**Background**

We build packaging and labelling machines whose small belt axes are moved by two-phase stepper drives in a separate cabinet. The axes need a closed stepper motor with position feedback, plugged in at the machine. We need 12,000 a year.

**Goals**

- Holding torque of 0.80 N·m at 2.0 A per phase, with 200 full steps a turn.
- At least 0.2 N·m left at 1,500 rpm on the drive's 48 V.
- Feedback of 1,024 lines a turn on two channels, plus an index. The drive supplies 24 V and reads 24 V signals.
- A belt pull of 75 N across the tip of the shaft.

**Constraints**

- NEMA 23 face: pilot 38.1 mm across and 1.6 mm high; four 5.1 mm holes on a 47.14 mm square, for M5 cap screws with their heads behind the flange. Plain shaft 6.35 mm across, standing out 20.6 mm.
- Motors stand side by side at 63 mm pitch. Behind the flange face there is 105 mm, and on one free side 55 mm from the shaft's axis, before cables are plugged in.
- Mass up to 1.1 kg.
- The drive's cables end in M12 x 1 plugs: a T-coded socket with four contacts for the phases, and an A-coded plug with five pins for the encoder. We will wire the phase cable to suit the motor.
- The plant's DC supply leads have the same T-coded plug, with plus on pins 1 and 4 and returns on 2 and 3. One plugged in by mistake must not burn the windings.
- An M3 earth point beside the cables.
- IP54, shaft opening included. Still air up to 40 °C; outer surfaces below 80 °C while holding at full current.

## Design

**Torque across a thin gap**

Two hundred steps a turn settles the type of motor. A plain magnet rotor would need 100 poles; round a 32 mm rotor each would be 1 mm wide, too fine to magnetise strongly. I choose a hybrid: two toothed steel cores with one axially magnetised ring between them, their teeth half a pitch apart. Fifty rotor teeth give 7.2° of pitch and a step of a quarter of that, 1.8°.

The stator is 56 mm square and 35 mm long, with eight poles of six teeth and a 32 mm bore. The rotor is 31.86 mm across, with two 14 mm cores and a 3 mm neodymium ring. For 0.80 N·m the teeth must pull with 0.80 / 0.0159 = 50 N over 28 mm of core, or 18 kPa of shear. That needs a small gap: 0.07 mm.

Each pole gets 32 turns of 0.5 mm wire. I estimate 0.32 N·m per ampere, so both phases at 2.0 A give √2 × 2.0 × 0.32 = 0.91 N·m. Fewer turns eat that margin: 28 would leave 0.79. More turns lose the top speed. At 1,500 rpm the phases see 1,250 Hz, where an estimated 7.5 mH is already 59 ohm, and I expect about 0.25 N·m on 48 V. Torque there falls as turns rise, so 40 turns would leave just 0.2.

A turn is about 101 mm long, so four coils in series hold 12.9 m of wire, or about 1.15 ohm. Both phases lose 2 × 1.15 × 2.0² = 9.2 W. Over 0.0276 m² of case, at about 11 W/m²K, that is a rise of 30 K: 70 °C in 40 °C air. Warm copper has about 1.3 times the resistance, though, which makes it 12 W, and the encoder's 45 mA at 24 V adds 1 W. With 13 W the rise is 43 K and a bare case would reach 83 °C, if the machine's plate takes no heat away.

That is 3 K too hot, so an aluminium heat sink is bonded to the stack's free side. It covers 0.0008 m² of the case and adds 0.0075 m² of its own, at about 7 W/m²K: 40 + 13 / (0.0268 × 11 + 0.0075 × 7) = 77 °C. Its five fins are 33 mm long and end 49 mm above the axis, just below the connectors' tops. The stack has room for a sixth, but at 24.4 mm across, the fins of two neighbours leave the key of an M5 screw about 63° to swing, and it needs 60°.

The laminations are 0.5 mm silicon steel, stamped and interlocked in a progressive die. The die stacks by height, because the rear core ends only 1.0 mm short of the housing's spigot. Three stacks, each held to 0.25 mm, can use 0.75 mm of that.

**Keeping the rotor off the stator**

I could locate the end castings on the outside of the stack, but those edges are blanked and painted. Instead each casting has a short spigot, 31.975 to 31.991 mm, that enters the honed bore, and its bearing seat is turned in the same chucking. At the loosest fits, spigot play gives 0.0205 mm of offset, the position zone 0.0125 and the bearing in its seat 0.015. That is 0.048 mm in a gap of 0.074, which leaves 0.026 for bearing clearance, run-out and the shaft's bending. That these fit in isn't shown; their sum is due before release.

The bearings are sealed 608s, centred 5.0 and 59.5 mm behind the flange face. The belt pulls 25.6 mm ahead of the front one, so the rear carries 75 × 25.6 / 54.5 = 35 N and the front 110 N. The 6.35 mm shaft ends at a step 21.2 mm from its tip, where bending is 75 × 21.2 / 25.1 = 63 MPa before the step's stress concentration. That bending reverses every turn, and the step is drawn without a radius: it needs one, and a fatigue sum. Cold-drawn 303 stainless is nearly non-magnetic; a magnetic shaft would short the ring magnet's flux between the cores.

The front bearing is held between a shoulder and a circlip. The rear one slides, preloaded with 30 N by a wave washer on a shim chosen to suit the stack as measured.

**Connectors and encoder in one rear chamber**

Connectors on the back face lose: the closed motor is 95 mm long behind the flange, and a 14.2 mm connector makes 109 against 105. At the sides they would hit the next motor. On the free side, one behind the other, two 21 mm pads need 42 mm of a housing 30 mm long, and the extra 12 mm makes 107. So they stand side by side, 24 mm apart, on pads 35.5 mm above the axis. Their tops reach 49.7 mm. An M3 earth boss stands between them, toward the flange. Its lug points sideways, clear of the heat sink.

The rear housing has a bulkhead with the bearing's neck on it. Ahead of the bulkhead lie the end turns and a curved connection board; behind it, the encoder is built on the neck. A chip reading a magnet on the shaft's end would be shorter, but length isn't what I lack, and it would need calibrating to hold a small part of a 1.8° step. I use a slotted optical module with a 25.4 mm disc. The disc's hub stops on a shaft shoulder, which leaves 0.81 mm on each side of the disc in its slot. A moulded base carries the module, and above it a board that is to make 5 V for the sensor and raise its signals to 24 V.

The three castings are A380, die-cast at this volume. They weigh about 200 g; zinc would add nearly 300 g and take the motor past 1.1 kg. Die casting asks for draft and a parting line, 0.4 mm of stock on machined faces, and one slide for the connector pads.

Four M3x50 screws clamp bell, stack and housing. The corners belong to the mounting screws, so the tie screws sit 23.5 by 15.6 mm from the axis. They enter the housing by 5.5 mm, 1.8 diameters. The rear bearing's 35 N at 47 mm from the bell's joint puts only 53 N on one pair.

**A plug that may meet the wrong cable**

With a winding across plus and return, a 48 V supply would drive 48 / 1.15 = 42 A. So phase A lies on pins 2 and 3, the two returns, and phase B on 1 and 4, the two plus poles. With equal rails neither winding sees a voltage. If the rails differ, each volt drives 0.9 A. A lead with another pin order is not covered.

The phase leads are 0.35 mm² and end in a latching 6.5 A plug, which reaches the connection board through a window in the bulkhead. Five thinner leads run round the encoder board's edge to a keyed plug. A wall on the encoder base keeps the leads off the disc, and the highest loops pass about 1 mm under the cover's floor.

**Closing it and opening it again**

Each connector has a 1.5 mm O-ring round a 1.2 mm collar, and the cover a 1.0 mm gasket with 0.8 mm stops; both seals are squeezed by 20%. Flange sealant closes the stack's two joints.

The connectors go into the bare housing first, their plugs passing through the holes. Then come shim, wave washer and wound stator, the rotor on its front bell, and the tie screws. The ring is magnetised in the closed motor, so the rotor goes in without being pulled to the teeth. Encoder base, code wheel, sensor, board and cover follow from the back. The heat sink is bonded on after the cover. For service, four screws free the cover and two the board; nothing has to be unsoldered.

**Against the brief**

- Holding torque 0.80 N·m: estimated 0.91, to be tested. It depends on tightly pressed stacks and on the gap.
- 0.2 N·m at 1,500 rpm: estimated 0.25 before iron loss, to be tested. That loss may take 0.05, or 8 W; it has to be worked out at 1,250 Hz, and more calls for thinner sheets.
- 200 steps; 1,024 lines and index: met. 24 V in and out: missed so far. The encoder board's circuit isn't drawn yet, and the model shows the board with its sockets only. The 5 V regulator, the 24 V line driver and their surge protection have to be worked out and laid out on it, then tested.
- 75 N at the shaft's tip: met for the front bearing, with 110 N against a 608's static 1,370 N; open for the shaft until its step has a radius and a fatigue sum.
- NEMA 23 face and shaft: met, with pilot 38.1 x 1.6 mm, holes 5.1 mm at 47.14 mm and shaft 6.35 x 20.6 mm. An M5 head clears its flute by 0.25 mm, but the housing's corners cover the holes from behind. The screws enter from the side and need a short or angled key.
- Width: met, 56.6 mm over the casting's seam, for 63 mm pitch.
- Length and height: met, 95 of 105 mm and 49.7 of 55 mm.
- Mass: met by calculation, about 0.9 kg of 1.1.
- M12 connections and earth point: met, with four T-coded pins, five A-coded contacts and an M3 screw.
- Wrong supply lead: met for the stated pin order with equal rails. Whether the plant's two plus poles can be switched apart has to be asked; if so, phase B needs a fuse.
- Surface below 80 °C: estimated 77 °C in free air with warm windings and the heat sink; to be tested on the machine's plate, which draws heat off through the flange. The test needs neighbours at 63 mm pitch, which can use up more than the 3 K left: if the two facing sides, 0.0106 m², shed nothing, the sum gives 96 °C, and the plate must take 4 W. Its share has to be worked out first. If it falls short, the height limit lets the fins grow by 6 mm, which sheds only about 0.6 W more; beyond that, a longer stack with fewer, thicker turns must cut the windings' loss, within the mass limit. 77 °C can still burn a hand, so the cover carries a hot-surface label on its free side, behind the connectors. Inside, the signal plug, good for 85 °C, has no sure margin once the encoder board adds its own heat, nor has the phase plug, good for 105 °C, beside windings at about 104 °C. Both need a heat sum, or types rated higher.
- IP54: to be tested. The shaft opening is the weak spot, since only the front bearing's own contact seals close it. If it leaks, a shaft seal must be added.

design.py (build123d, millimetres) builds the pieces and their assembly, and ends with product, the parts list, where each made piece names the folder of its shop programs. Its other words: bodies: what moves as one, the first standing still; joins: how the copies of a body hold; joints: a tree, each at 0 in the pose drawn; flexible: thin and springy; cables: drawn only; order: each copy with the way it comes from, and how far; show: about six seconds of the product at work; stands: false if it is held, hung or bolted down; mounted: what a wall, door or bench holds; in_place: wound, tied or threaded where it sits; carries: the load of its use; yearly: how many are made in a year; spec: the ratings, loads, sizes and flows of such a product; drives: what moves each axis; tools: tool points with their payload; tolerances: datums, sizes and fits that matter, by piece. Part 1 of 2:

FILE: design.py
"""Sealed two-phase hybrid stepper motor, NEMA 23, 0.80 N m at 2.0 A, with a 1024-line encoder and two M12 connectors.
It runs from a separate drive in the machine's cabinet: one connector takes the phase currents, the other serves the encoder.

Pieces are drawn as seen from the back of the motor: y up, z along the shaft toward the cover. Names that end in _Z are
depths behind the flange face, unless they stand in the list of a piece that has its own zero.
"""
import math

from build123d import *


# Frame and die casting
FRAME = 56.4  # across the flats of the castings, at their parting lines
AXIS = FRAME / 2  # height of the shaft above the floor
STOCK = 0.4  # left on cast faces that are machined
DRAFT = 1  # outside walls
CORE_DRAFT = 2  # inside walls
ROOT_R = 0.8  # at the floors of cored pockets
LEAD_IN = 0.3  # chamfer on bores, spigots and shaft ends

# NEMA 23 mounting face
MOUNT_PITCH, MOUNT_D = 47.14, 5.1
PILOT_D, PILOT_H = 38.1, 1.6
FLANGE_T, FLANGE_R, FLANGE_EDGE_R = 4.4, 4.5, 1
RELIEF_D, RELIEF_DEPTH = 41.2, 0.4  # groove round the pilot
RECESS_IN, RECESS_OUT, RECESS_ANGLE, RECESS_R, RECESS_DEPTH = 10.8, 16, 74, 1.8, 0.6  # four arcs in the pilot
RECESS_EDGE_R = 0.4
OPENING_D, OPENING_NOTCH_D, OPENING_NOTCH_W = 9, 11.4, 4.4  # the notches let a press tool bear on the inner ring

# Tie screws
TIE_X, TIE_Y = 23.5, 15.6
TIE_NOTCH_W, TIE_NOTCH_DEPTH, TIE_NOTCH_R = 7, 3, 1.2
TIE_L, M3_CLEAR, M3_CORE, M25_CORE, TAP_RUNOUT = 50, 3.4, 2.5, 2.05, 1.5

# Stator stack
BELL_L = 12.5
STACK, STACK_FLAT = 56, 17  # across the flats; half a flat's width
FLUTE_TOP, FLUTE_R = 26.3, 4.5  # the corner flutes lie about the mounting holes, and clear an M5 cap screw's head or an M4 washer
FLUTE = MOUNT_PITCH / 2 - FLUTE_R
SHEET, STATOR_SHEETS = 0.5, 70
STACK_L = SHEET * STATOR_SHEETS  # held to half a sheet either way: the die gauges the strip, and stacks by height rather than by count
POLES, POLE_TEETH, TEETH = 8, 6, 50  # 200 full steps a turn
TOOTH_PITCH = 360 / TEETH
BORE_D, AIR_GAP = 32, 0.07
YOKE, POLE_W = 24, 6  # axis to the slots' floor; a pole's width
SHOE, SHOE_TIP, SLOT_MOUTH = 18.4, 18, 1.7  # axis to a shoe's back and tip; gap between shoes
GAP_W, GAP_ROOT_W, GAP_DEPTH, GAP_R = 1.2, 0.9, 1, 0.35  # between teeth
LOCK_D, LOCK_GRIP, LOCK_H, STATOR_LOCK_R, ROTOR_LOCK_R = 1.5, 0.02, 0.25, 26.6, 9.5  # half-sheared interlocks

# Slot insulators and coils; z = 0 on the end of the stack
LINER_T, LINER_L, LINER_PLAY, MOULD_DRAFT = 0.9, 17.3, 0.1, 0.6
BED_T, RIM_H, RIM_LAP = 1, 7, 0.25  # under the end turns; the walls beside them
POST_R, POST_D, PEG_D, PEG_H, PEG_PLAY = 25.9, 2.2, 1.3, 1.2, 0.2  # locate the connection board
POST_ANGLES = (22.5, 67.5, 112.5, 157.5)
COIL_IN, COIL_OUT, COIL_W, COIL_T_IN, COIL_T_OUT = 19.6, 22.8, 8.4, 3, 3.6
TURNS, WIRE_COPPER_D, WIRE_D = 32, 0.5, 0.54  # on each pole; the wire bare and over its enamel
PHASE_OHMS, PHASE_AMPS = 1.15, 2  # four coils in series, 7.5 mH

# Connection board
LINK_T, LINK_IN, LINK_OUT, LINK_FOOT = 1, 17.3, 24.3, 7
TAIL_R, TAIL_ANGLES = 21.3, {"B1": 34, "A1": 60, "B2": 120, "A2": 146}  # where the winding ends are soldered

# Phase socket and plug, Molex Nano-Fit; z = 0 on the connection board, the latch toward -y
PHASE_SOCKET_Y, PHASE_PITCH = 22, 2.5
PHASE_SOCKET_W, PHASE_SOCKET_T, PHASE_SOCKET_H = 10.9, 3.5, 9.9
PHASE_PLUG_Z, PHASE_PLUG_L = 2, 15.6  # its grip stands 6 behind the bearing's neck
PHASE_PIN, PHASE_PIN_HOLE, PHASE_PIN_OUT, PHASE_PEG_Y, PHASE_PEG_HOLE = 0.64, 1.2, 1.5, -1.34, 1.3
CATCH_W, CATCH_OUT, CATCH_Z, CATCH_T, LATCH_T = 5.2, 4.6, 6.9, 0.5, 0.8  # the latch hooks under a frame on the socket

# Rotor
ROTOR_D = BORE_D - 2 * AIR_GAP
CORE_SHEETS, CORE_BORE = 28, 10
JIG_D, JIG_R = 2.5, 9.5  # a quarter pitch off a tooth: the core that is turned over stands half a pitch on
MAGNET_D, MAGNET_BORE, MAGNET_T = 29, 10.5, 3  # its bore passes over the crests of the knurl
CORE_L = SHEET * CORE_SHEETS  # stacked by height like the stator, to half a sheet either way
CORE_Z = BELL_L + (STACK_L - 2 * CORE_L - MAGNET_T) / 2
MAGNET_Z = CORE_Z + CORE_L
CORE_END_Z = MAGNET_Z + MAGNET_T + CORE_L

# Bearings 608
BEARING_BORE, BEARING_D, BEARING_W, INNER_RING_D = 8, 22, 7, 12.5
BALLS, BALL_D, BALL_CIRCLE_D, OUTER_LAND_D, BEARING_SEAL_T = 7, 3.97, 15, 17.6, 0.3
FRONT_BEARING_Z, REAR_BEARING_Z = 1.5, 56
SHOULDER_D, SHOULDER_H = 18, 0.5  # the seats bear on the outer rings only
CIRCLIP_GROOVE_D, CIRCLIP_GROOVE_W, CIRCLIP_T = 23, 1.1, 1  # DIN 472
WAVE_OD, WAVE_ID, WAVE_T, WAVE_H = 21.6, 17.8, 0.3, 1.2  # 2.06 high when free: 30 N of preload
SEAT_SHIM_BORE, SEAT_SHIM_D, SEAT_SHIM_T = 16.1, 21.8, 0.5  # DIN 988, chosen from 0.2 to 0.8 to suit the stack as measured
ROTOR_SHIM_D, ROTOR_SHIM_T = 12, 0.2
SPIGOT_D, SPIGOT_L = BORE_D - 0.02, 1  # g6: centres each casting in the honed bore
SPIGOT_LIMITS, SPIGOT_POSITION = [-0.005, 0.011], 0.025  # g6 about the size as drawn; its zone about the bearing seat's axis

# Shaft
SHAFT_D, SHAFT_OUT = 6.35, 20.6  # NEMA 23 shaft end
CENTRE_D, CENTRE_CONE_D, CENTRE_DEPTH = 1.6, 3.3, 3.5
JOURNAL_D, JOURNAL_Z = BEARING_BORE + 0.005, 0.6  # k5
COLLAR_D, KNURL_D, NECK_D = 11.5, CORE_BORE + 0.04, 9.8  # the knurl rises 0.1 a side above its turned size
COLLAR_Z = FRONT_BEARING_Z + BEARING_W + ROTOR_SHIM_T
UNDERCUT_W, UNDERCUT_DEPTH = 0.9, 0.15  # at the shoulders
JOURNAL_END_Z, SHANK_D = 63.5, 7.8  # the rear bearing passes over the shank, whose end is the code wheel's shoulder
STUB_D, SHAFT_END_Z, STUB_FLAT, STUB_FLAT_L = 5.98, 83, 2.6, 4.6  # carries the code wheel; axis to the flat for its set screw

# Room for the end turns, in both castings
ROOM_FLAT, ROOM_CORNER, ROOM_TIE = 25.5, 26.5, 24.8  # axis to the walls: flats, corners, and beside the tie screws
BELL_FLOOR_Z, TIE_BOSS_D, TIE_BOSS_Z = 2.8, 10, 4.8

# Rear housing; z = 0 on the stack
HOUSING_Z = BELL_L + STACK_L
HOUSING_L, HOUSING_PARTING = 30, 12
CORNER_D = 73.4  # round the housing's corners
FLARE_D, FLARE_R = 65.6, 10  # the corners sweep out from those of the stack
DIMPLE_R = 4.6
SEAM_L, SEAM_W, SEAM_H = 38, 0.4, 0.15  # the parting seam, on the side away from the gate
BULKHEAD_Z, BULKHEAD_T = 9.5, 2
WINDOW_W, WINDOW_FROM, WINDOW_TO, WINDOW_FLOOR = 38, 16.8, 24.4, 8.7  # for the phase socket
THROAT_D = 26.5  # cored ahead of the bearing seat
NECK_OUT_D, NECK_L, REGISTER_D = 27.5, 19.5, 14  # the bearing's neck carries the encoder
SEAT_Z = REAR_BEARING_Z - HOUSING_Z
SEAT_MOUTH_Z = SEAT_Z - 1
SEAT_FLOOR_Z = SEAT_Z + BEARING_W + WAVE_H + SEAT_SHIM_T
BASE_SCREW_R, BASE_SCREW_ANGLES, BASE_BOSS_D = 16, (30, 150, 270), 5.6
BASE_PEG_ANGLE, BASE_PEG_HOLE, BASE_PEG_DEPTH = 210, 2.5, 3  # a fourth boss clocks the encoder base
NECK_CLEAR_D = 2 * BASE_SCREW_R + BASE_BOSS_D + 1
CHAMBER_FLAT, CHAMBER_BOSS_R = 25.2, 3.2  # the encoder's room
TIE_TAP, BASE_TAP, COVER_TAP, EARTH_TAP = 7, 5.5, 7, 6  # depths of thread

# Connector pads and earth point
PAD_X, PAD_Z, PAD_TOP = 12, 17.5, 35.5
PAD_W, PAD_L, PAD_CORNER, PAD_EDGE = 20.4, 21, 1.5, 0.6
PAD_FOOT_R, EARTH_BLEND_R = 1, 1.5
EARTH_Z, EARTH_BOSS_D, EARTH_BOSS_END = 4.6, 7.2, 10.5
EARTH_WASHER_T, SPRING_WASHER_T = 0.5, 1
EARTH_MARK_X, EARTH_MARK_D, EARTH_MARK_BORE, EARTH_MARK_H = 9, 5, 3.6, 0.3
PORT_D, PORT_PITCH, PORT_L, PORT_FLOOR = 14, 1, 7, 23.3  # M14 x 1, the connectors' mounting thread
PORT_CORE = PORT_D - PORT_PITCH

# Gasket and cover; z = 0 on the cover's sealing face
GASKET_T, GASKET_GAP, GASKET_W = 1, 0.8, 3  # sheet held to 0.05
STOP_AT, STOP_W, STOP_PLAY = 34.4, 6.4, 0.3  # a pad at each corner of the cover sets the gasket's squeeze
COVER_Z = HOUSING_Z + HOUSING_L + GASKET_GAP
COVER, COVER_CORNER_D, COVER_SHOULDER, COVER_L = 56, 73, 13.7, 16.7
COVER_SCREW, COVER_SCREW_L, COVER_NOTCH, COVER_NOTCH_R = 22.7, 20, 19.5, 3
COVER_WALL, COVER_ROOM = 2, 24.7
TONGUE_AT, TONGUE_W, TONGUE_T, TONGUE_L, TONGUE_PLAY = 12, 4, 1.8, 3.3, 0.25  # centre the cover and the gasket
TONGUE_LEAD, TONGUE_LEAD_L = 0.7, 1.3

# Encoder base; z = 0 on the housing's neck
BASE_Z = HOUSING_Z + NECK_L
BASE_D, BASE_TOP, BASE_T, BASE_BORE = 42, 16.5, 2, 10.4
SLEEVE_BORE, SLEEVE_D, SLEEVE_GRIP = 2.9, 4.4, 0.04  # the screws clamp brass sleeves, so that no plastic creeps under them
BASE_SPIGOT_D, BASE_SPIGOT_L = REGISTER_D - 0.2, 1.5
CRUSH_RIBS, CRUSH_RIB_D, CRUSH_GRIP = 3, 1.2, 0.02  # take up the spigot's play in the register
BASE_PEG_D, BASE_PEG_L = BASE_PEG_HOLE - 0.1, 2.2
GUARD_IN, GUARD_T, GUARD_ANGLE = 14, 1.6, 84  # keeps the leads off the code disc
PILLAR_X, PILLAR_D, PILLAR_H, PILLAR_GRIP, PILLAR_CORE_D = 17.5, 5, 18, 8.5, 2.8
SENSOR_SEAT_H, SENSOR_BOSS_L, PILOT_HOLE_D = 4.5, 2, 1.9
SENSOR_PEG_X, SENSOR_PEG_Y, SENSOR_PEG_D, SENSOR_PEG_H = 6.4, -12.2, 2.4, 1.5  # set the sensor on the disc's track

# Code wheel and sensor
SENSOR_Z = BASE_Z + SENSOR_SEAT_H
SENSOR_W, SENSOR_IN, SENSOR_OUT, SENSOR_H = 26.7, 9.2, 20.4, 10.2
SENSOR_HOLE_X, SENSOR_HOLE_Y, SENSOR_PIN_Y, SENSOR_PITCH = 10.4, -15, -22, 2.54
SENSOR_HOLE_D, SENSOR_PIN = 2.5, 0.5
SENSOR_PEG_PLAY, SENSOR_SLIDE = 0.05, 3.9  # it slides in over the disc until the pegs reach the ends of its two grooves
SENSOR_SLOT_Z, SENSOR_SLOT_W, SENSOR_SLOT_END = 3.5, 1.8, 14
DISC_D, DISC_T = 25.4, 0.18  # its 1024 lines are left off
HUB_Z = SENSOR_Z + SENSOR_SLOT_Z + (SENSOR_SLOT_W + DISC_T) / 2
HUB_D, HUB_L, HUB_BORE, HUB_SPIGOT_D, HUB_SPIGOT_L = 12, 7, 6, 8, 1.5
STUB_Z = HUB_Z - HUB_SPIGOT_L  # on this shoulder the disc stands in the middle of the slot
SET_SCREW_AT, SET_SCREW_ANGLE = 4.5, -22  # the key reaches it over the housing's rim

# Encoder board
BOARD_Z = BASE_Z + PILLAR_H
BOARD_D, BOARD_TOP, BOARD_T, BOARD_HOLE_D = 47.6, 14.5, 1.6, 2.9
BOARD_TAB_W, BOARD_TAB_END = 13, -23.9  # over the sensor's socket
SENSOR_SOCKET_T, SENSOR_SOCKET_H, SENSOR_SOCKET_FLOOR, SENSOR_PIN_HOLE = 2.5, 4.6, 1, 1
SIGNAL_SOCKET_X, SIGNAL_SOCKET_Y, SIGNAL_PITCH = 7, -6, 2  # JST PH
SIGNAL_PLUG_Y, SIGNAL_PLUG_Z, SIGNAL_PLUG_L = 1.25, 2.4, 6.9
SIGNAL_PLUG_W, SIGNAL_PLUG_GRIP = 10.4, 0.04  # the shroud's friction lock
SIGNAL_SOCKET_END, SIGNAL_PIN, SIGNAL_PIN_HOLE, SIGNAL_PIN_L = 6.25, 0.5, 0.75, 3.4

# M12 x 1 panel connectors, IEC 61076-2; z = 0 on the pad
SEAL_BORE, SEAL_CORD, SEAL_GAP = 15, 1.5, 1.2  # the collar inside the seal lands on the bare pad: it takes the torque and earths the shell
HEX_AF, HEX_D, HEX_TURN = 17, 18.2, 25
M12_D, M12_ROOT_D, M12_PITCH = 12, 10.9, 1
SHELL_H, INSERT_H, SHELL_BORE = 13, 14.2, 10.6
MALE_HEX_H, MALE_THREAD_Z, MALE_ROOM_D = 3.6, 5, 8.4
FEMALE_HEX_H, FEMALE_D, FEMALE_INSERT_D, FEMALE_KEY_TURN = 4.4, 14.2, 8.2, 45
MATING_FLOOR, CONTACT_SQUARE = 4.5, 3.53
POTTING_D, POTTING_END = 9, -10  # resin holds the leads where they leave the contacts
PHASE_LEAD_D, SIGNAL_LEAD_D = 1.3, 1  # 0.35 and 0.14 mm2
LEAD_BEND_R = 4

# Heat sink on the stack's free side
SINK_L, SINK_H, SINK_BASE_T = 33, 21, 2  # ends below the connectors' tops, and ahead of the earth screw's lug
FINS, FIN_T, FIN_PITCH = 5, 1.2, 5.8  # narrow enough for the key of the mounting screws to swing between two motors

# Labels
LABEL_T, WARNING_W, WARNING_Z = 0.1, 10.6, 86.4
RATING_W, RATING_L = 28, 26

MOUNT_HOLES = [(sx * MOUNT_PITCH / 2, sy * MOUNT_PITCH / 2) for sx in (1, -1) for sy in (1, -1)]
TIE_HOLES = [(sx * TIE_X, sy * TIE_Y) for sx in (1, -1) for sy in (1, -1)]
COVER_HOLES = [(sx * COVER_SCREW, sy * COVER_SCREW) for sx in (1, -1) for sy in (1, -1)]
CONTACTS = [(sx * CONTACT_SQUARE / 2, sy * CONTACT_SQUARE / 2) for sx in (1, -1) for sy in (1, -1)]
ON_BASE, UNDER_BASE = (Align.CENTER, Align.CENTER, Align.MIN), (Align.CENTER, Align.CENTER, Align.MAX)


# ---------------------------------------------------------------- outlines

def polar(radius, angle):
    return radius * math.cos(math.radians(angle)), radius * math.sin(math.radians(angle))


def turned(points, angle):
    """Corners (x, y) or (x, y, radius), turned about the axis."""
    c, s = polar(1, angle)
    return [(x * c - y * s, x * s + y * c, *rest) for x, y, *rest in points]


def around(points, count):
    return [p for k in range(count) for p in turned(points, 360 * k / count)]


def both_sides(points):
    """Corners above the x axis, led in by their mirror image."""
    return [(x, -y, *rest) for x, y, *rest in reversed(points)] + points


def slope(height, angle):
    return height * math.tan(math.radians(angle))


def outline(points):
    """A face through corners (x, y) or (x, y, radius), given anticlockwise."""
    with BuildSketch() as face:
        Polygon(*[p[:2] for p in points], align=None)
        for radius in sorted({p[2] for p in points if len(p) > 2}):
            spots = [p[:2] for p in points if p[2:] == (radius,)]
            fillet([v for v in face.vertices() if any(math.dist(s, (v.X, v.Y)) < 1e-4 for s in spots)], radius)
    return face.sketch


def drafted(sketch, start, end, angle, floor_r=0):
    """The sketch at z = start, drawn to z = end and narrowing on its way; floor_r rounds the far edges."""
    with BuildPart() as body:
        way = 1 if end > start else -1
        extrude(sketch.moved(Location((0, 0, start))), amount=abs(end - start), dir=(0, 0, way))
        draft(body.faces() - body.faces().filter_by(Plane.XY), Plane((0, 0, start), z_dir=(0, 0, way)), angle)
        if floor_r:
            fillet(body.edges().filter_by_position(Axis.Z, end - 1e-3, end + 1e-3).filter_by(Plane.XY), floor_r)
    return body.part


def revolved(points):
    """A ring or shaft from its half section, as corners (diameter, z) or (diameter, z, radius)."""
    with BuildPart() as body:
        with BuildSketch(Plane.XZ):
            add(outline([(d / 2, *rest) for d, *rest in points]))
        revolve(axis=Axis.Z)
    return body.part


def cone(d, start, end, angle):
    """A round of diameter d at z = start that narrows toward z = end."""
    return revolved([(0, start), (d, start), (d - 2 * slope(abs(end - start), angle), end), (0, end)])


def blind_hole(d, core, tapped):
    """A tapped hole down from z = 0: thread, rest of the drilled hole and the drill's point."""
    drilled = tapped + TAP_RUNOUT
    return revolved([(0, 0), (d, 0), (d, -tapped), (core, -tapped), (core, -drilled), (0, -drilled - slope(core / 2, 20))])


def stack_corners(grow=0.0):
    """Flats, corner facets and flutes of the stator's outside."""
    half, flat, top = STACK / 2 + grow, STACK_FLAT + grow / 2, FLUTE_TOP + grow / 2
    return around([(half, flat, 1), (top, FLUTE, 0.6), (FLUTE, FLUTE, FLUTE_R), (FLUTE, top, 0.6), (flat, half, 1)], 4)


def room_corners():
    """The room for the end turns, which steps in beside the tie screws."""
    corner, tie = ROOM_CORNER * math.sqrt(2), ROOM_TIE * math.sqrt(2)
    quarter = [(ROOM_FLAT, 11.6, 1.2), (tie - 12.2, 12.2, 1.2), (20, tie - 20, 1.2), (19.4, corner - 19.4, 1.2), (corner - ROOM_FLAT, ROOM_FLAT, 1.5)]
    half = both_sides(quarter)
    return half + turned(half, 180)


def chamber_corners(flat, inset, inside_r, outside_r):
    """A square room whose corners give way to the cover screws."""
    return around([(flat, inset, inside_r), (inset, inset, outside_r), (inset, flat, inside_r)], 4)


def case_sketch(across, corner_d):
    with BuildSketch() as face:
        Rectangle(across, across)
        Circle(corner_d / 2, mode=Mode.INTERSECT)
    return face.sketch


def octagon(flat):
    return outline(around([(flat, slope(flat, 180 / POLES))], POLES))


def arc_sketch(inner, outer, angle, corner_r):
    """A piece of a ring, centred on +y."""
    with BuildSketch() as face:
        Circle(outer)
        Circle(inner, mode=Mode.SUBTRACT)
        Polygon((0, 0), polar(2 * outer, 90 - angle / 2), polar(2 * outer, 90 + angle / 2), align=None, mode=Mode.INTERSECT)
        fillet(face.vertices(), corner_r)
    return face.sketch


# ---------------------------------------------------------------- front bell

def tie_notch():
    """The sunk seat of a tie screw, open to the side."""
    half, mouth = TIE_NOTCH_W / 2 + 0.1, FRAME / 2 + 0.05
    with BuildSketch() as face:
        with Locations((mouth, 0)):
            SlotCenterToCenter(2 * (mouth - TIE_X), 2 * half)
            Rectangle(2 * TIE_NOTCH_W, 2 * TIE_NOTCH_W, align=(Align.MIN, Align.CENTER))
        fillet(face.vertices().filter_by(lambda v: math.dist((v.X, abs(v.Y)), (mouth, half)) < 1e-3), TIE_NOTCH_R)
    return drafted(face.sketch, -STOCK, TIE_NOTCH_DEPTH, CORE_DRAFT)


def tie_pin():
    """The cored hole of a tie screw."""
    return cone(M3_CLEAR + 2 * slope(BELL_L + STOCK - TIE_NOTCH_DEPTH, 1.5), TIE_NOTCH_DEPTH, BELL_L + STOCK, 1.5)


def shaft_opening():
    with BuildSketch() as face:
        with PolarLocations(0, 2, angular_range=180):
            Rectangle(2 * OPENING_NOTCH_D, OPENING_NOTCH_W)
        Circle(OPENING_NOTCH_D / 2, mode=Mode.INTERSECT)
        Circle(OPENING_D / 2)
        fillet(face.vertices(), 0.4)
    return drafted(face.sketch, -PILOT_H, FRONT_BEARING_Z - SHOULDER_H, 3)


def bell_room():
    """The cored room between wall and bearing boss."""
    face, boss_end = BELL_L + STOCK, BELL_L + SPIGOT_L
    with BuildPart() as room:
        add(drafted(outline(room_corners()), face, BELL_FLOOR_Z, CORE_DRAFT, ROOT_R))
        boss = SPIGOT_D + 2 * STOCK + 2 * slope(boss_end - BELL_FLOOR_Z - ROOT_R, CORE_DRAFT)
        add(revolved([(0, BELL_FLOOR_Z), (boss + 2 * ROOT_R, BELL_FLOOR_Z), (boss, BELL_FLOOR_Z + ROOT_R), (SPIGOT_D + 2 * STOCK, boss_end), (0, boss_end)]), mode=Mode.SUBTRACT)
        with Locations(*TIE_HOLES):
            add(cone(TIE_BOSS_D + 0.2, BELL_FLOOR_Z - 1, TIE_BOSS_Z, 6), mode=Mode.SUBTRACT)
    return room.part


def bell_bore():
    """The bearing seat as it is cored."""
    mouth, floor = BELL_L + SPIGOT_L, FRONT_BEARING_Z + STOCK
    d = BEARING_D - 0.6
    return revolved([(0, mouth), (d, mouth), (d - 2 * slope(mouth - floor, 1.5), floor), (SHOULDER_D + 0.2, floor),
                     (SHOULDER_D - 0.2, FRONT_BEARING_Z - SHOULDER_H), (0, FRONT_BEARING_Z - SHOULDER_H)])


def front_bell_casting():
    face, pilot = BELL_L + STOCK, PILOT_D + 0.6
    with BuildPart() as bell:
        add(drafted(outline(around([(FRAME / 2, FRAME / 2, FLANGE_R)], 4)), FLANGE_T, -STOCK, DRAFT, FLANGE_EDGE_R))
        add(drafted(outline(stack_corners((FRAME - STACK) / 2)), FLANGE_T, face, DRAFT))
        add(cone(SPIGOT_D + 2 * STOCK + 2 * slope(SPIGOT_L - STOCK, CORE_DRAFT), face, BELL_L + SPIGOT_L, CORE_DRAFT))
        add(cone(RELIEF_D + 0.2, -STOCK, RELIEF_DEPTH, 10), mode=Mode.SUBTRACT)
        add(cone(pilot + 0.1, RELIEF_DEPTH, -PILOT_H, CORE_DRAFT))
        with PolarLocations(0, 4):
            add(drafted(arc_sketch(RECESS_IN, RECESS_OUT, RECESS_ANGLE, RECESS_R), -PILOT_H, RECESS_DEPTH - PILOT_H, 25, RECESS_EDGE_R), mode=Mode.SUBTRACT)
        fillet([edge for rim in bell.faces().sort_by(Axis.Z)[0].inner_wires() for edge in rim.edges()], RECESS_EDGE_R)
        with Locations(*[Location((0, y, 0), turn) for y in (TIE_Y, -TIE_Y) for turn in (0, 180)]):
            add(tie_notch(), mode=Mode.SUBTRACT)
        with Locations(*MOUNT_HOLES):
            add(cone(MOUNT_D + 2 * slope(FLANGE_T + STOCK, 1.5), -STOCK, FLANGE_T, 1.5), mode=Mode.SUBTRACT)
        with Locations(*TIE_HOLES):
            add(tie_pin(), mode=Mode.SUBTRACT)
        add([bell_room(), bell_bore(), shaft_opening()], mode=Mode.SUBTRACT)
    return bell.part


def spigot_cut(face, way):
    """What the lathe takes off the stack's seat and off the spigot, which stands toward way."""
    tip = face + way * SPIGOT_L
    return revolved([(90, face), (SPIGOT_D, face), (SPIGOT_D, tip - way * LEAD_IN), (SPIGOT_D - 2 * LEAD_IN, tip), (0, tip), (0, tip + way), (90, tip + way)])


def make_front_bell():
    tip, groove = BELL_L + SPIGOT_L, FRONT_BEARING_Z + BEARING_W
    with BuildPart() as bell:
        add(front_bell_casting())
        add(spigot_cut(BELL_L, 1), mode=Mode.SUBTRACT)
        # bearing seat 22 H7, with the groove for the circlip
        add(revolved([(0, tip), (BEARING_D + 2 * LEAD_IN, tip), (BEARING_D, tip - LEAD_IN), (BEARING_D, groove + CIRCLIP_GROOVE_W), (CIRCLIP_GROOVE_D, groove + CIRCLIP_GROOVE_W),
                      (CIRCLIP_GROOVE_D, groove), (BEARING_D, groove), (BEARING_D, FRONT_BEARING_Z), (0, FRONT_BEARING_Z)]), mode=Mode.SUBTRACT)
        # NEMA 23 face and pilot
        add(revolved([(90, 0), (PILOT_D, 0), (PILOT_D, LEAD_IN - PILOT_H), (PILOT_D - 2 * LEAD_IN, -PILOT_H), (90, -PILOT_H)]), mode=Mode.SUBTRACT)
    return bell.part


# ---------------------------------------------------------------- stator

def tooth_gap(radius, way, over=0.3):
    """The gap between two teeth, on +x, cut outward (way = 1) or inward (-1) from that radius."""
    tip = GAP_W / 2 + over * (GAP_W - GAP_ROOT_W) / 2 / GAP_DEPTH
    return both_sides([(radius + way * GAP_DEPTH, GAP_ROOT_W / 2, GAP_R), (radius - way * over, tip)])[::way]


def stator_gap_angles():
    return [360 * pole / POLES + TOOTH_PITCH * (k - (POLE_TEETH - 2) / 2) for pole in range(POLES) for k in range(POLE_TEETH - 1)]


def slot_corners():
    """One winding slot with its mouth, about +x, between two poles."""
    half = 180 / POLES
    flank = turned([(YOKE, -POLE_W / 2, 0.3), (SHOE, -POLE_W / 2, 0.3)], half)
    side = both_sides([*flank, (SHOE_TIP, SLOT_MOUTH / 2, 0.3), (BORE_D / 2 - 1, SLOT_MOUTH / 2)])
    return [*side[:4], (YOKE / math.cos(math.radians(half)), 0, 0.5), *side[4:]]


STATOR_LOCKS = [polar(STATOR_LOCK_R, 45 + 90 * k) for k in range(4)]
ROTOR_LOCKS = [polar(ROTOR_LOCK_R, 45 + 90 * k) for k in range(4)]
JIG_HOLES = [(0, JIG_R), (0, -JIG_R)]
ROTOR_GAP_ANGLES = [TOOTH_PITCH * (k + 1 / 4) for k in range(TEETH)]


def stator_sketch():
    with BuildSketch() as face:
        add(outline(stack_corners()))
        Circle(BORE_D / 2, mode=Mode.SUBTRACT)
        with PolarLocations(0, POLES, start_angle=180 / POLES):
            add(outline(slot_corners()), mode=Mode.SUBTRACT)
        with Locations(*[Rotation(0, 0, a) for a in stator_gap_angles()]):
            add(outline(tooth_gap(BORE_D / 2, 1)), mode=Mode.SUBTRACT)
        with Locations(*TIE_HOLES):
            Circle(M3_CLEAR / 2, mode=Mode.SUBTRACT)
    return face.sketch


def lamination(sketch, locks, last):
    """A sheet with pegs that sit in the pits of the next; the last sheet of a stack is pierced instead."""
    with BuildPart() as sheet:
        extrude(sketch, amount=SHEET, dir=(0, 0, 1))
        with Locations(*locks):
            Cylinder(LOCK_D / 2, SHEET if last else LOCK_H, align=ON_BASE, mode=Mode.SUBTRACT)
        if not last:
            with Locations(*[(x, y, SHEET) for x, y in locks]):
                Cylinder((LOCK_D + LOCK_GRIP) / 2, LOCK_H, align=ON_BASE)
    return sheet.part


def make_stator_lamination():
    return lamination(stator_sketch(), STATOR_LOCKS, last=False)


def make_stator_end_lamination():
    return lamination(stator_sketch(), STATOR_LOCKS, last=True)


def octagon_ring(inner, outer, start, end):
    """A ring between two octagons that thins from z = start to z = end."""
    with BuildPart() as ring:
        add(drafted(octagon(outer), start, end, MOULD_DRAFT))
        add(drafted(octagon(inner + slope(abs(end - start), MOULD_DRAFT)), end, start, MOULD_DRAFT), mode=Mode.SUBTRACT)
    return ring.part


def radial_bar(width, inner, outer, start, end):
    """A bar along +x, of that width at z = start, that thins toward z = end."""
    return drafted(outline(both_sides([(outer, width / 2), (inner, width / 2)])), start, end, MOULD_DRAFT)


def winding_room():
    """Slots, slot mouths and the troughs of the end turns."""
    wall, back, tip = LINER_PLAY + LINER_T, slope(RIM_H, MOULD_DRAFT), -LINER_L
    with BuildPart() as room:
        add(octagon_ring(SHOE + wall - back, YOKE - wall + back, RIM_H, tip))
        with PolarLocations(0, POLES):
            add(radial_bar(POLE_W + 2 * wall + 2 * slope(LINER_L, MOULD_DRAFT), SHOE, YOKE, tip, BED_T), mode=Mode.SUBTRACT)
        with PolarLocations(0, POLES, start_angle=180 / POLES):
            add(radial_bar(SLOT_MOUTH + 0.3, SHOE, COIL_OUT, RIM_H, tip))
    return room.part


def make_slot_insulator():
    with BuildPart() as insulator:
        add(octagon_ring(SHOE + LINER_PLAY, YOKE - LINER_PLAY, 0, -LINER_L))
        with PolarLocations(0, POLES):
            add(radial_bar(POLE_W + 2 * LINER_PLAY + 2 * slope(LINER_L, MOULD_DRAFT), SHOE - 1, YOKE + 1, -LINER_L, 0), mode=Mode.SUBTRACT)
        add(octagon_ring(SHOE - RIM_LAP, YOKE + RIM_LAP, 0, RIM_H))
        with Locations(*[polar(POST_R, a) for a in POST_ANGLES]):
            add(cone(POST_D, 0, RIM_H, MOULD_DRAFT))
            add(cone(PEG_D, RIM_H, RIM_H + PEG_H, CORE_DRAFT))
        add(winding_room(), mode=Mode.SUBTRACT)
    return insulator.part


def make_coil():
    """Wound about z, which is the pole's axis; y lies along the stack."""
    length = STACK_L + 2 * BED_T
    with BuildPart() as coil:
        for z, build in ((0, COIL_T_IN), (COIL_OUT - COIL_IN, COIL_T_OUT)):
            with BuildSketch(Plane.XY.offset(z)):
                RectangleRounded(COIL_W + 2 * build, length + 2 * build, build + 0.2)
        loft(ruled=True)
        with BuildSketch():
            RectangleRounded(COIL_W, length, 0.15)
        extrude(amount=COIL_OUT - COIL_IN, mode=Mode.SUBTRACT)
    return coil.part


def make_connection_board():
    with BuildPart() as board:
        with BuildSketch():
            add(octagon(LINK_OUT))
            Circle(LINK_IN, mode=Mode.SUBTRACT)
            with Locations((0, LINK_FOOT)):
                Rectangle(FRAME, FRAME, align=(Align.CENTER, Align.MIN), mode=Mode.INTERSECT)
            with Locations(*[polar(POST_R, a) for a in POST_ANGLES]):
                Circle(PEG_D / 2 + PEG_PLAY, mode=Mode.SUBTRACT)
            with Locations((0, PHASE_SOCKET_Y)):
                with GridLocations(PHASE_PITCH, 0, 4, 1):
                    Circle(PHASE_PIN_HOLE / 2, mode=Mode.SUBTRACT)
                with Locations((0, PHASE_PEG_Y)):
                    Circle(PHASE_PEG_HOLE / 2, mode=Mode.SUBTRACT)
        extrude(amount=LINK_T)
    return board.part


def make_heat_sink():
    """A length of extruded profile, drawn with z up; its fins run along the shaft."""
    with BuildPart() as sink:
        Box((FINS - 1) * FIN_PITCH + FIN_T, SINK_L, SINK_BASE_T, align=ON_BASE)
        with GridLocations(FIN_PITCH, 0, FINS, 1):
            Box(FIN_T, SINK_L, SINK_H, align=ON_BASE)
        fillet(sink.edges().group_by(Axis.Z)[-1].filter_by(Axis.Y), 0.4)
    return sink.part


# ---------------------------------------------------------------- rotor

def rotor_sketch():
    with BuildSketch() as face:
        Circle(ROTOR_D / 2)
        with Locations(*[Rotation(0, 0, a) for a in ROTOR_GAP_ANGLES]):
            add(outline(tooth_gap(ROTOR_D / 2, -1)), mode=Mode.SUBTRACT)
        Circle(CORE_BORE / 2, mode=Mode.SUBTRACT)
        with Locations(*JIG_HOLES):
            Circle(JIG_D / 2, mode=Mode.SUBTRACT)
    return face.sketch


def make_rotor_lamination():
    return lamination(rotor_sketch(), ROTOR_LOCKS, last=False)


def make_rotor_end_lamination():
    return lamination(rotor_sketch(), ROTOR_LOCKS, last=True)


def make_shaft():
    c, front, back = LEAD_IN, -SHAFT_OUT, SHAFT_END_Z
    sink = slope((CENTRE_CONE_D - CENTRE_D) / 2, 60)
    centre = [(CENTRE_CONE_D, 0), (CENTRE_D, sink), (CENTRE_D, CENTRE_DEPTH), (0, CENTRE_DEPTH + slope(CENTRE_D / 2, 31))]
    with BuildPart() as shaft:
        add(revolved([
            *[(d, front + z) for d, z in reversed(centre)],
            (SHAFT_D - 2 * c, front), (SHAFT_D, front + c), (SHAFT_D, JOURNAL_Z),
            (JOURNAL_D - 2 * c, JOURNAL_Z), (JOURNAL_D, JOURNAL_Z + c), (JOURNAL_D, COLLAR_Z),
            (COLLAR_D, COLLAR_Z), (COLLAR_D, CORE_Z),
            (KNURL_D, CORE_Z), (KNURL_D, CORE_END_Z), (NECK_D, CORE_END_Z + 2 * c), (NECK_D, REAR_BEARING_Z),
            (JOURNAL_D, REAR_BEARING_Z), (JOURNAL_D, JOURNAL_END_Z - c), (SHANK_D, JOURNAL_END_Z), (SHANK_D, STUB_Z - c / 2), (SHANK_D - c, STUB_Z),
            (STUB_D, STUB_Z), (STUB_D, back - c), (STUB_D - 2 * c, back),
            *[(d, back - z) for d, z in centre]]))
        for d, z in ((JOURNAL_D, COLLAR_Z - UNDERCUT_W), (KNURL_D, CORE_Z), (JOURNAL_D, REAR_BEARING_Z), (STUB_D, STUB_Z)):
            with Locations((0, 0, z)):
                add(ring(d - 2 * UNDERCUT_DEPTH, d + 1, UNDERCUT_W), mode=Mode.SUBTRACT)
        with Locations((STUB_FLAT, 0, back)):
            Box(STUB_D, STUB_D, STUB_FLAT_L, align=(Align.MIN, Align.CENTER, Align.MAX), mode=Mode.SUBTRACT)
    return shaft.part


def ring(bore, outside, width):
    with BuildPart() as part:
        with BuildSketch():
            Circle(outside / 2)
            Circle(bore / 2, mode=Mode.SUBTRACT)
        extrude(amount=width)
    return part.part


def make_magnet():
    return ring(MAGNET_BORE, MAGNET_D, MAGNET_T)


def make_bearing_inner_ring():
    c, w = LEAD_IN, BEARING_W
    with BuildPart() as inner:
        add(revolved([(BEARING_BORE + 2 * c, 0), (INNER_RING_D, 0), (INNER_RING_D, w), (BEARING_BORE + 2 * c, w), (BEARING_BORE, w - c), (BEARING_BORE, c)]))
        with Locations((0, 0, w / 2)):
            Torus(BALL_CIRCLE_D / 2, BALL_D / 2 + 0.02, mode=Mode.SUBTRACT)
    return inner.part


def make_bearing_outer_ring():
    """With the balls and the two seals, which lie a little below the faces; the cage is left off."""
    c, w, t, lip, rim = LEAD_IN, BEARING_W, BEARING_SEAL_T, INNER_RING_D + 0.3, SHOULDER_D + 0.6
    half = [(OUTER_LAND_D, c + t), (lip, c + t), (lip, c), (rim, c), (rim, 0), (BEARING_D - 2 * c, 0), (BEARING_D, c)]
    with BuildPart() as outer:
        add(revolved(half + [(d, w - z) for d, z in reversed(half)]))
        with Locations((0, 0, w / 2)):
            with PolarLocations(BALL_CIRCLE_D / 2, BALLS):
                Sphere(BALL_D / 2, rotation=(0, 90, 0))
    return outer.part


def make_circlip():
    outer, lug, width, hole, gap = CIRCLIP_GROOVE_D / 2, 4.2, 2.5, 2, 5.1  # DIN 472, 22 x 1
    reach, across = outer - lug + hole, gap / 2 + hole
    turn = math.asin(across / reach)
    with BuildPart() as clip:
        with BuildSketch() as flat:
            Circle(outer + width)
            with Locations((0, -0.2 * width)):
                Circle(outer - 0.8 * width, mode=Mode.SUBTRACT)
            with Locations(Rotation(0, 0, math.degrees(turn))):
                with Locations((-gap / 4, -outer)):
                    Rectangle(2 * hole + gap / 2, 2 * lug)
            mirror(about=Plane.YZ)
            Circle(outer, mode=Mode.INTERSECT)
            Rectangle(gap, 2 * outer, align=(Align.CENTER, Align.MAX), mode=Mode.SUBTRACT)
            fillet(flat.vertices(), 0.2 * width)
            with Locations(*[(side * across, -reach * math.cos(turn)) for side in (-1, 1)]):
                Circle(hole / 2, mode=Mode.SUBTRACT)
        extrude(amount=CIRCLIP_T)
    return clip.part


def make_wave_washer():
    wave = (WAVE_H - WAVE_T) / 2
    rims = [Edge.make_spline([(*polar(d / 2, a), wave + polar(wave, 3 * a)[0]) for a in range(0, 360, 10)], periodic=True) for d in (WAVE_ID, WAVE_OD)]
    with BuildPart() as washer:
        extrude(Face.make_surface_from_curves(*rims), amount=WAVE_T, dir=(0, 0, 1))
    return washer.part


def make_seat_shim():
    return ring(SEAT_SHIM_BORE, SEAT_SHIM_D, SEAT_SHIM_T)


def make_rotor_shim():
    return ring(BEARING_BORE + 0.1, ROTOR_SHIM_D, ROTOR_SHIM_T)


# ---------------------------------------------------------------- rear housing

def upright(x, z, y=0.0):
    """A place on top of the housing, with its z pointing up."""
    return Location((x, y, z), (-90, 0, 0))


def housing_room():
    """The cored room for the end turns and the connection board."""
    boss = SPIGOT_D + 2 * STOCK + 2 * slope(BULKHEAD_Z - ROOT_R + SPIGOT_L, CORE_DRAFT)
    tip = -SPIGOT_L
    with BuildPart() as room:
        add(drafted(outline(room_corners()), -STOCK, BULKHEAD_Z, CORE_DRAFT, ROOT_R))
        add(revolved([(0, BULKHEAD_Z), (boss + 2 * ROOT_R, BULKHEAD_Z), (boss, BULKHEAD_Z - ROOT_R), (SPIGOT_D + 2 * STOCK, tip), (0, tip)]), mode=Mode.SUBTRACT)
    return room.part


def housing_bore():
    """Throat, bearing seat and the encoder's register, as they are cored."""
    mouth, step, floor = -SPIGOT_L, SEAT_MOUTH_Z - 0.6, SEAT_FLOOR_Z - STOCK
    d = BEARING_D - 0.6
    return revolved([(0, mouth), (THROAT_D, mouth), (THROAT_D - 2 * slope(step - mouth, 3), step - 1, ROOT_R), (d, step), (d - 2 * slope(floor - step, CORE_DRAFT), floor, ROOT_R),
                     (REGISTER_D - 0.6, floor), (REGISTER_D - 1, NECK_L + STOCK), (0, NECK_L + STOCK)])


def neck_sketch():
    """The back of the bearing's neck, with bosses for the encoder's three screws and its peg."""
    with BuildSketch() as face:
        Circle(NECK_OUT_D / 2)
        for angle in (*BASE_SCREW_ANGLES, BASE_PEG_ANGLE):
            with Locations(polar(BASE_SCREW_R - 2, angle)):
                SlotCenterToCenter(4, BASE_BOSS_D, rotation=angle)
        fillet([v for v in face.vertices() if abs(math.hypot(v.X, v.Y) - NECK_OUT_D / 2) < 1e-3 and abs(v.Y) > 1e-3], 1.5)
    return face.sketch


def housing_chamber():
    """The cored room for encoder and leads, and the window through the bulkhead."""
    floor, rim = BULKHEAD_Z + BULKHEAD_T, HOUSING_L + STOCK
    window = outline([(x, y, 1.5) for x, y in ((WINDOW_W / 2, WINDOW_FROM), (WINDOW_W / 2 - 2, WINDOW_TO), (2 - WINDOW_W / 2, WINDOW_TO), (-WINDOW_W / 2, WINDOW_FROM))])
    with BuildPart() as room:
        add(drafted(outline(chamber_corners(CHAMBER_FLAT, COVER_SCREW - CHAMBER_BOSS_R, 1.8, CHAMBER_BOSS_R)), rim, floor, 1.5))
        add(drafted(offset(neck_sketch(), slope(NECK_L + STOCK - floor, CORE_DRAFT), mode=Mode.PRIVATE), floor, NECK_L + STOCK, CORE_DRAFT), mode=Mode.SUBTRACT)
        fillet(room.edges().group_by(Axis.Z)[0], ROOT_R)
        add(drafted(window, floor + ROOT_R, WINDOW_FLOOR, 3))
    return room.part


def footed(sketch, far_z, edge=0):
    """The sketch raised on top of the housing, drawn with z up. Its foot blends into a sole within the wall, level with the outside at far_z."""
    sole = AXIS - slope(abs(far_z - HOUSING_PARTING), DRAFT)
    with BuildPart() as body:
        add(drafted(sketch, AXIS - 1, PAD_TOP + STOCK, 1.5))
        if edge:
            chamfer(body.edges().group_by(Axis.Z)[-1], edge)
        extrude(offset(sketch, 1.1 * PAD_FOOT_R, mode=Mode.PRIVATE).moved(Location((0, 0, sole))), amount=1, dir=(0, 0, -1))
        fillet(body.edges(Select.NEW), PAD_FOOT_R)
    return body.part


def connector_block():
    """Two pads, and the earth boss that blends into their fronts. Drawn with z up; y runs toward the flange."""
    front, wing = PAD_Z - PAD_L / 2 + 0.05, EARTH_BOSS_D + 2 * EARTH_BLEND_R + 0.8
    with BuildSketch() as pad:
        Rectangle(PAD_W, PAD_L)
        chamfer(pad.vertices(), PAD_CORNER)
    with BuildSketch() as boss:
        with Locations((0, -EARTH_Z)):
            Circle(EARTH_BOSS_D / 2)
            Rectangle(EARTH_BOSS_D, EARTH_BOSS_END - EARTH_Z, align=(Align.CENTER, Align.MAX))
        with Locations((0, -front)):
            Rectangle(wing, EARTH_BOSS_END - front, align=(Align.CENTER, Align.MAX))
        fillet(boss.vertices().filter_by(lambda v: math.dist((abs(v.X), v.Y), (EARTH_BOSS_D / 2, -front)) < 1e-3), EARTH_BLEND_R)
    with BuildPart() as block:
        with Locations((PAD_X, -PAD_Z), (-PAD_X, -PAD_Z)):
            add(footed(pad.sketch, HOUSING_L + STOCK, PAD_EDGE + STOCK))
        add(footed(boss.sketch, -2 * STOCK))
    return block.part


def earth_mark():
    """The raised ring beside the earth boss, drawn with z up."""
    foot, top = AXIS - 1, AXIS + EARTH_MARK_H - 0.1
    return revolved([(EARTH_MARK_BORE - 0.5, foot), (EARTH_MARK_D + 0.5, foot), (EARTH_MARK_D, top), (EARTH_MARK_BORE, top)])


def connector_core():
    return cone(PORT_CORE - 0.6, PAD_TOP + STOCK, PORT_FLOOR - 0.5, CORE_DRAFT)

def housing_outside():
    with BuildPart() as body:
        for end in (-STOCK, HOUSING_L + STOCK):
            add(drafted(case_sketch(FRAME, CORNER_D), HOUSING_PARTING, end, DRAFT))
        with BuildSketch(Plane.XZ):
            with Locations((FLARE_D / 2 + FLARE_R, -2 * STOCK)):
                Circle(FLARE_R)
        revolve(axis=Axis.Z, mode=Mode.SUBTRACT)
        with BuildPart(mode=Mode.PRIVATE) as dimple:
            with Locations((FLUTE - 0.1, FLUTE - 0.1, DIMPLE_R - STOCK - 0.3)):
                Box(20, 20, 20, align=(Align.MIN, Align.MIN, Align.MAX))
            fillet(dimple.edges(), DIMPLE_R)
        with PolarLocations(0, 4):
            add(dimple.part, mode=Mode.SUBTRACT)
        add(cone(SPIGOT_D + 2 * STOCK + 2 * slope(SPIGOT_L - STOCK, CORE_DRAFT), -STOCK, -SPIGOT_L, CORE_DRAFT))
        with Locations(upright(0, 0)):
            add(connector_block())
        with Locations(upright(EARTH_MARK_X, EARTH_Z - 1)):
            add(earth_mark())
        with BuildSketch(Plane.XZ):
            with Locations((-FRAME / 2, HOUSING_PARTING)):
                Polygon((SEAM_H, -SEAM_W), (SEAM_H, SEAM_W), (-SEAM_H, 0), align=None)
        extrude(amount=SEAM_L / 2, both=True)
    return body.part


def rear_housing_casting():
    with BuildPart() as housing:
        add(housing_outside())
        add([housing_room(), housing_bore()], mode=Mode.SUBTRACT)
        add(housing_chamber(), mode=Mode.SUBTRACT)
        with Locations(upright(PAD_X, PAD_Z), upright(-PAD_X, PAD_Z)):
            add(connector_core(), mode=Mode.SUBTRACT)
    return housing.part


def make_rear_housing():
    with BuildPart() as housing:
        add(rear_housing_casting())
        add(spigot_cut(0, -1), mode=Mode.SUBTRACT)
        # bearing seat 22 H7 and the encoder's register, in line with the spigot
        add(revolved([(0, SEAT_MOUTH_Z - 1.5), (BEARING_D + 3, SEAT_MOUTH_Z - 1.5), (BEARING_D, SEAT_MOUTH_Z), (BEARING_D, SEAT_FLOOR_Z), (REGISTER_D, SEAT_FLOOR_Z), (REGISTER_D, NECK_L - LEAD_IN),
                      (REGISTER_D + 2 * LEAD_IN, NECK_L), (NECK_CLEAR_D, NECK_L), (NECK_CLEAR_D, HOUSING_L), (90, HOUSING_L),
                      (90, HOUSING_L + 1), (0, HOUSING_L + 1)]), mode=Mode.SUBTRACT)
        with Locations(upright(0, PAD_Z, PAD_TOP)):
            Box(FRAME, FRAME, 1, align=ON_BASE, mode=Mode.SUBTRACT)
        with Locations(upright(PAD_X, PAD_Z, PAD_TOP), upright(-PAD_X, PAD_Z, PAD_TOP)):
            Hole(PORT_D / 2, PAD_TOP - PORT_FLOOR + 1)  # M14 x 1, for the connectors
        with Locations(upright(0, EARTH_Z, PAD_TOP)):
            add(blind_hole(3, M3_CORE, EARTH_TAP), mode=Mode.SUBTRACT)
        with Locations(*[Location((x, y, 0), (180, 0, 0)) for x, y in TIE_HOLES]):
            add(blind_hole(3, M3_CORE, TIE_TAP), mode=Mode.SUBTRACT)
        with Locations(*[(x, y, HOUSING_L) for x, y in COVER_HOLES]):
            add(blind_hole(3, M3_CORE, COVER_TAP), mode=Mode.SUBTRACT)
        with Locations(*[(*polar(BASE_SCREW_R, a), NECK_L) for a in BASE_SCREW_ANGLES]):
            add(blind_hole(2.5, M25_CORE, BASE_TAP), mode=Mode.SUBTRACT)
        with Locations((*polar(BASE_SCREW_R, BASE_PEG_ANGLE), NECK_L)):
            add(revolved([(0, 0), (BASE_PEG_HOLE, 0), (BASE_PEG_HOLE, -BASE_PEG_DEPTH), (0, -BASE_PEG_DEPTH - slope(BASE_PEG_HOLE / 2, 20))]), mode=Mode.SUBTRACT)
    return housing.part


# ---------------------------------------------------------------- cover and gasket

def gasket_corners():
    """Outside and inside of the gasket, which passes inside the cover screws and stays clear of the cover's stops."""
    half, cut, slot = COVER / 2, STOP_AT - STOP_PLAY, M3_CLEAR / 2
    corner = both_sides([(COVER_SCREW * math.sqrt(2) - slot, slot, slot - 0.1), (cut, slot, 0.8), (cut, half * math.sqrt(2) - cut, 1)])
    return around(turned(corner, 45), 4), chamber_corners(half - GASKET_W + 0.1, COVER_SCREW - slot - GASKET_W - 0.1, 1, slot + GASKET_W)


def make_gasket():
    outside, inside = gasket_corners()
    with BuildPart() as gasket:
        with BuildSketch():
            add(outline(outside))
            add(outline(inside), mode=Mode.SUBTRACT)
        extrude(amount=GASKET_T)
    return gasket.part


def cover_room():
    with BuildPart() as room:
        add(drafted(outline(chamber_corners(COVER_ROOM, COVER_SCREW - CHAMBER_BOSS_R, 1.5, CHAMBER_BOSS_R)), 0, COVER_SHOULDER - COVER_WALL, CORE_DRAFT))
        add(drafted(outline(chamber_corners(COVER_ROOM, COVER_NOTCH - COVER_WALL + 0.3, 1.5, COVER_NOTCH_R + COVER_WALL - 0.5)), 0, COVER_L - COVER_WALL, CORE_DRAFT, ROOT_R))
    return room.part


def cover_tongue():
    """A rib on the wall at +x, which runs on past the sealing face; its bevelled tip leads into the gasket and the housing."""
    outer, floor = CHAMBER_FLAT - TONGUE_PLAY, COVER_L - COVER_WALL + 0.5
    grow = slope(floor, CORE_DRAFT)
    with BuildPart() as tongue:
        add(drafted(outline(both_sides([(outer + grow, TONGUE_W / 2 + grow, 0.9), (outer - TONGUE_T - grow, TONGUE_W / 2 + grow, 0.9)])), floor, -TONGUE_L, CORE_DRAFT))
        with BuildSketch(Plane.XZ):
            with Locations((outer - slope(TONGUE_L, CORE_DRAFT) - TONGUE_LEAD, -TONGUE_L)):
                Polygon((0, 0), (2 * TONGUE_LEAD, 0), (2 * TONGUE_LEAD, 2 * TONGUE_LEAD_L), align=None)
        extrude(amount=TONGUE_W, both=True, mode=Mode.SUBTRACT)
    return tongue.part


def cover_stop():
    """A pad on +x that lands on the housing's rim."""
    with BuildSketch() as face:
        Circle(COVER_CORNER_D / 2)
        with Locations((STOP_AT, 0)):
            Rectangle(STOP_W, STOP_W, align=(Align.MIN, Align.CENTER), mode=Mode.INTERSECT)
    return drafted(face.sketch, 0, -GASKET_GAP, 5)


def make_cover():
    with BuildPart() as notch:
        with BuildSketch(mode=Mode.PRIVATE) as face:
            with Locations((COVER_NOTCH - 0.3, COVER_NOTCH - 0.3)):
                RectangleRounded(20, 20, COVER_NOTCH_R + 0.3, align=(Align.MIN, Align.MIN))
        add(drafted(face.sketch, COVER_L, COVER_SHOULDER, 5))
    with BuildPart() as cover:
        add(drafted(case_sketch(COVER, COVER_CORNER_D), 0, COVER_L, DRAFT))
        with PolarLocations(0, 4):
            add(notch.part, mode=Mode.SUBTRACT)
        chamfer(cover.edges().group_by(Axis.Z)[-1], 0.4)
        add(cover_room(), mode=Mode.SUBTRACT)
        with PolarLocations(0, 4):
            with Locations((0, TONGUE_AT), (0, -TONGUE_AT)):
                add(cover_tongue())
        with PolarLocations(0, 4, start_angle=45):
            add(cover_stop())
        with Locations(*COVER_HOLES):
            add(cone(M3_CLEAR + 2 * slope(COVER_SHOULDER, 1.3), COVER_SHOULDER, 0, 1.3), mode=Mode.SUBTRACT)
    return cover.part


# ---------------------------------------------------------------- encoder

PILLARS = [(PILLAR_X, 0), (-PILLAR_X, 0)]
SENSOR_HOLES = [(SENSOR_HOLE_X, SENSOR_HOLE_Y), (-SENSOR_HOLE_X, SENSOR_HOLE_Y)]
SENSOR_PEGS = [(SENSOR_PEG_X, SENSOR_PEG_Y), (-SENSOR_PEG_X, SENSOR_PEG_Y)]
BASE_SCREWS = [polar(BASE_SCREW_R, a) for a in BASE_SCREW_ANGLES]


def pillar_core():
    return cone(PILLAR_CORE_D, 0, PILLAR_H - PILLAR_GRIP, 1)


def pilot_hole(top, depth):
    """For a tapping screw, down from z = top."""
    return revolved([(0, top), (PILOT_HOLE_D + 2 * LEAD_IN, top), (PILOT_HOLE_D, top - LEAD_IN), (PILOT_HOLE_D - 2 * slope(depth, MOULD_DRAFT), top - depth), (0, top - depth)])


def sensor_pilot():
    return pilot_hole(SENSOR_SEAT_H, SENSOR_SEAT_H + SENSOR_BOSS_L)


def peg(d, start, end):
    """A round from z = start, with a lead-in at z = end."""
    return revolved([(0, start), (d, start), (d, end - math.copysign(LEAD_IN, end - start)), (d - 2 * LEAD_IN, end), (0, end)])


def make_encoder_base():
    with BuildSketch() as plate:
        Circle(BASE_D / 2)
        with Locations((0, BASE_TOP)):
            Rectangle(BASE_D, BASE_D, align=(Align.CENTER, Align.MIN), mode=Mode.SUBTRACT)
        fillet(plate.vertices().group_by(Axis.Y)[-1], 3)
    with BuildPart() as base:
        add(drafted(plate.sketch, 0, BASE_T, CORE_DRAFT))
        add(peg(BASE_SPIGOT_D, 0, -BASE_SPIGOT_L))
        with PolarLocations((REGISTER_D + CRUSH_GRIP - CRUSH_RIB_D) / 2, CRUSH_RIBS, start_angle=90):
            add(peg(CRUSH_RIB_D, 0, 0.1 - BASE_SPIGOT_L))
        with Locations(polar(BASE_SCREW_R, BASE_PEG_ANGLE)):
            add(peg(BASE_PEG_D, 0, -BASE_PEG_L))
        add(drafted(arc_sketch(GUARD_IN, GUARD_IN + GUARD_T, GUARD_ANGLE, 0.6), BASE_T, PILLAR_H, MOULD_DRAFT))
        with Locations(*PILLARS):
            add(cone(PILLAR_D + 2 * slope(PILLAR_H - BASE_T, MOULD_DRAFT), BASE_T, PILLAR_H, MOULD_DRAFT))
            add([pillar_core(), pilot_hole(PILLAR_H, PILLAR_GRIP)], mode=Mode.SUBTRACT)
        with Locations(*SENSOR_HOLES):
            add(cone(PILLAR_D, BASE_T, SENSOR_SEAT_H, CORE_DRAFT))
            add(cone(PILLAR_D, 0, -SENSOR_BOSS_L, CORE_DRAFT))
            add(sensor_pilot(), mode=Mode.SUBTRACT)
        with Locations(*SENSOR_PEGS):
            add(cone(SENSOR_PEG_D + 2 * slope(SENSOR_SEAT_H - BASE_T, CORE_DRAFT), BASE_T, SENSOR_SEAT_H, CORE_DRAFT))
            add(peg(SENSOR_PEG_D, SENSOR_SEAT_H, SENSOR_SEAT_H + SENSOR_PEG_H))
        with Locations(*BASE_SCREWS):
            Cylinder((SLEEVE_D - SLEEVE_GRIP) / 2, BASE_T, align=ON_BASE, mode=Mode.SUBTRACT)
        add(cone(BASE_BORE, BASE_T, -BASE_SPIGOT_L, CORE_DRAFT), mode=Mode.SUBTRACT)
    return base.part


def make_base_sleeve():
    return revolved([(SLEEVE_BORE, 0), (SLEEVE_D - LEAD_IN, 0), (SLEEVE_D, LEAD_IN), (SLEEVE_D, BASE_T), (SLEEVE_BORE, BASE_T)])


def make_code_wheel_hub():
    c, tip = LEAD_IN, -HUB_SPIGOT_L
    with BuildPart() as hub:
        add(revolved([(HUB_BORE, tip + c), (HUB_BORE + 2 * c, tip), (HUB_SPIGOT_D - 2 * c, tip), (HUB_SPIGOT_D, tip + c), (HUB_SPIGOT_D, 0), (HUB_D, 0),
                      (HUB_D, HUB_L - c), (HUB_D - 2 * c, HUB_L), (HUB_BORE + 2 * c, HUB_L), (HUB_BORE, HUB_L - c)]))
        with BuildSketch(Plane.YZ):
            with Locations((0, SET_SCREW_AT)):
                Circle(3 / 2)
        extrude(amount=HUB_D, mode=Mode.SUBTRACT)
    return hub.part


def make_code_disc():
    return ring(HUB_SPIGOT_D + 0.04, DISC_D, DISC_T)
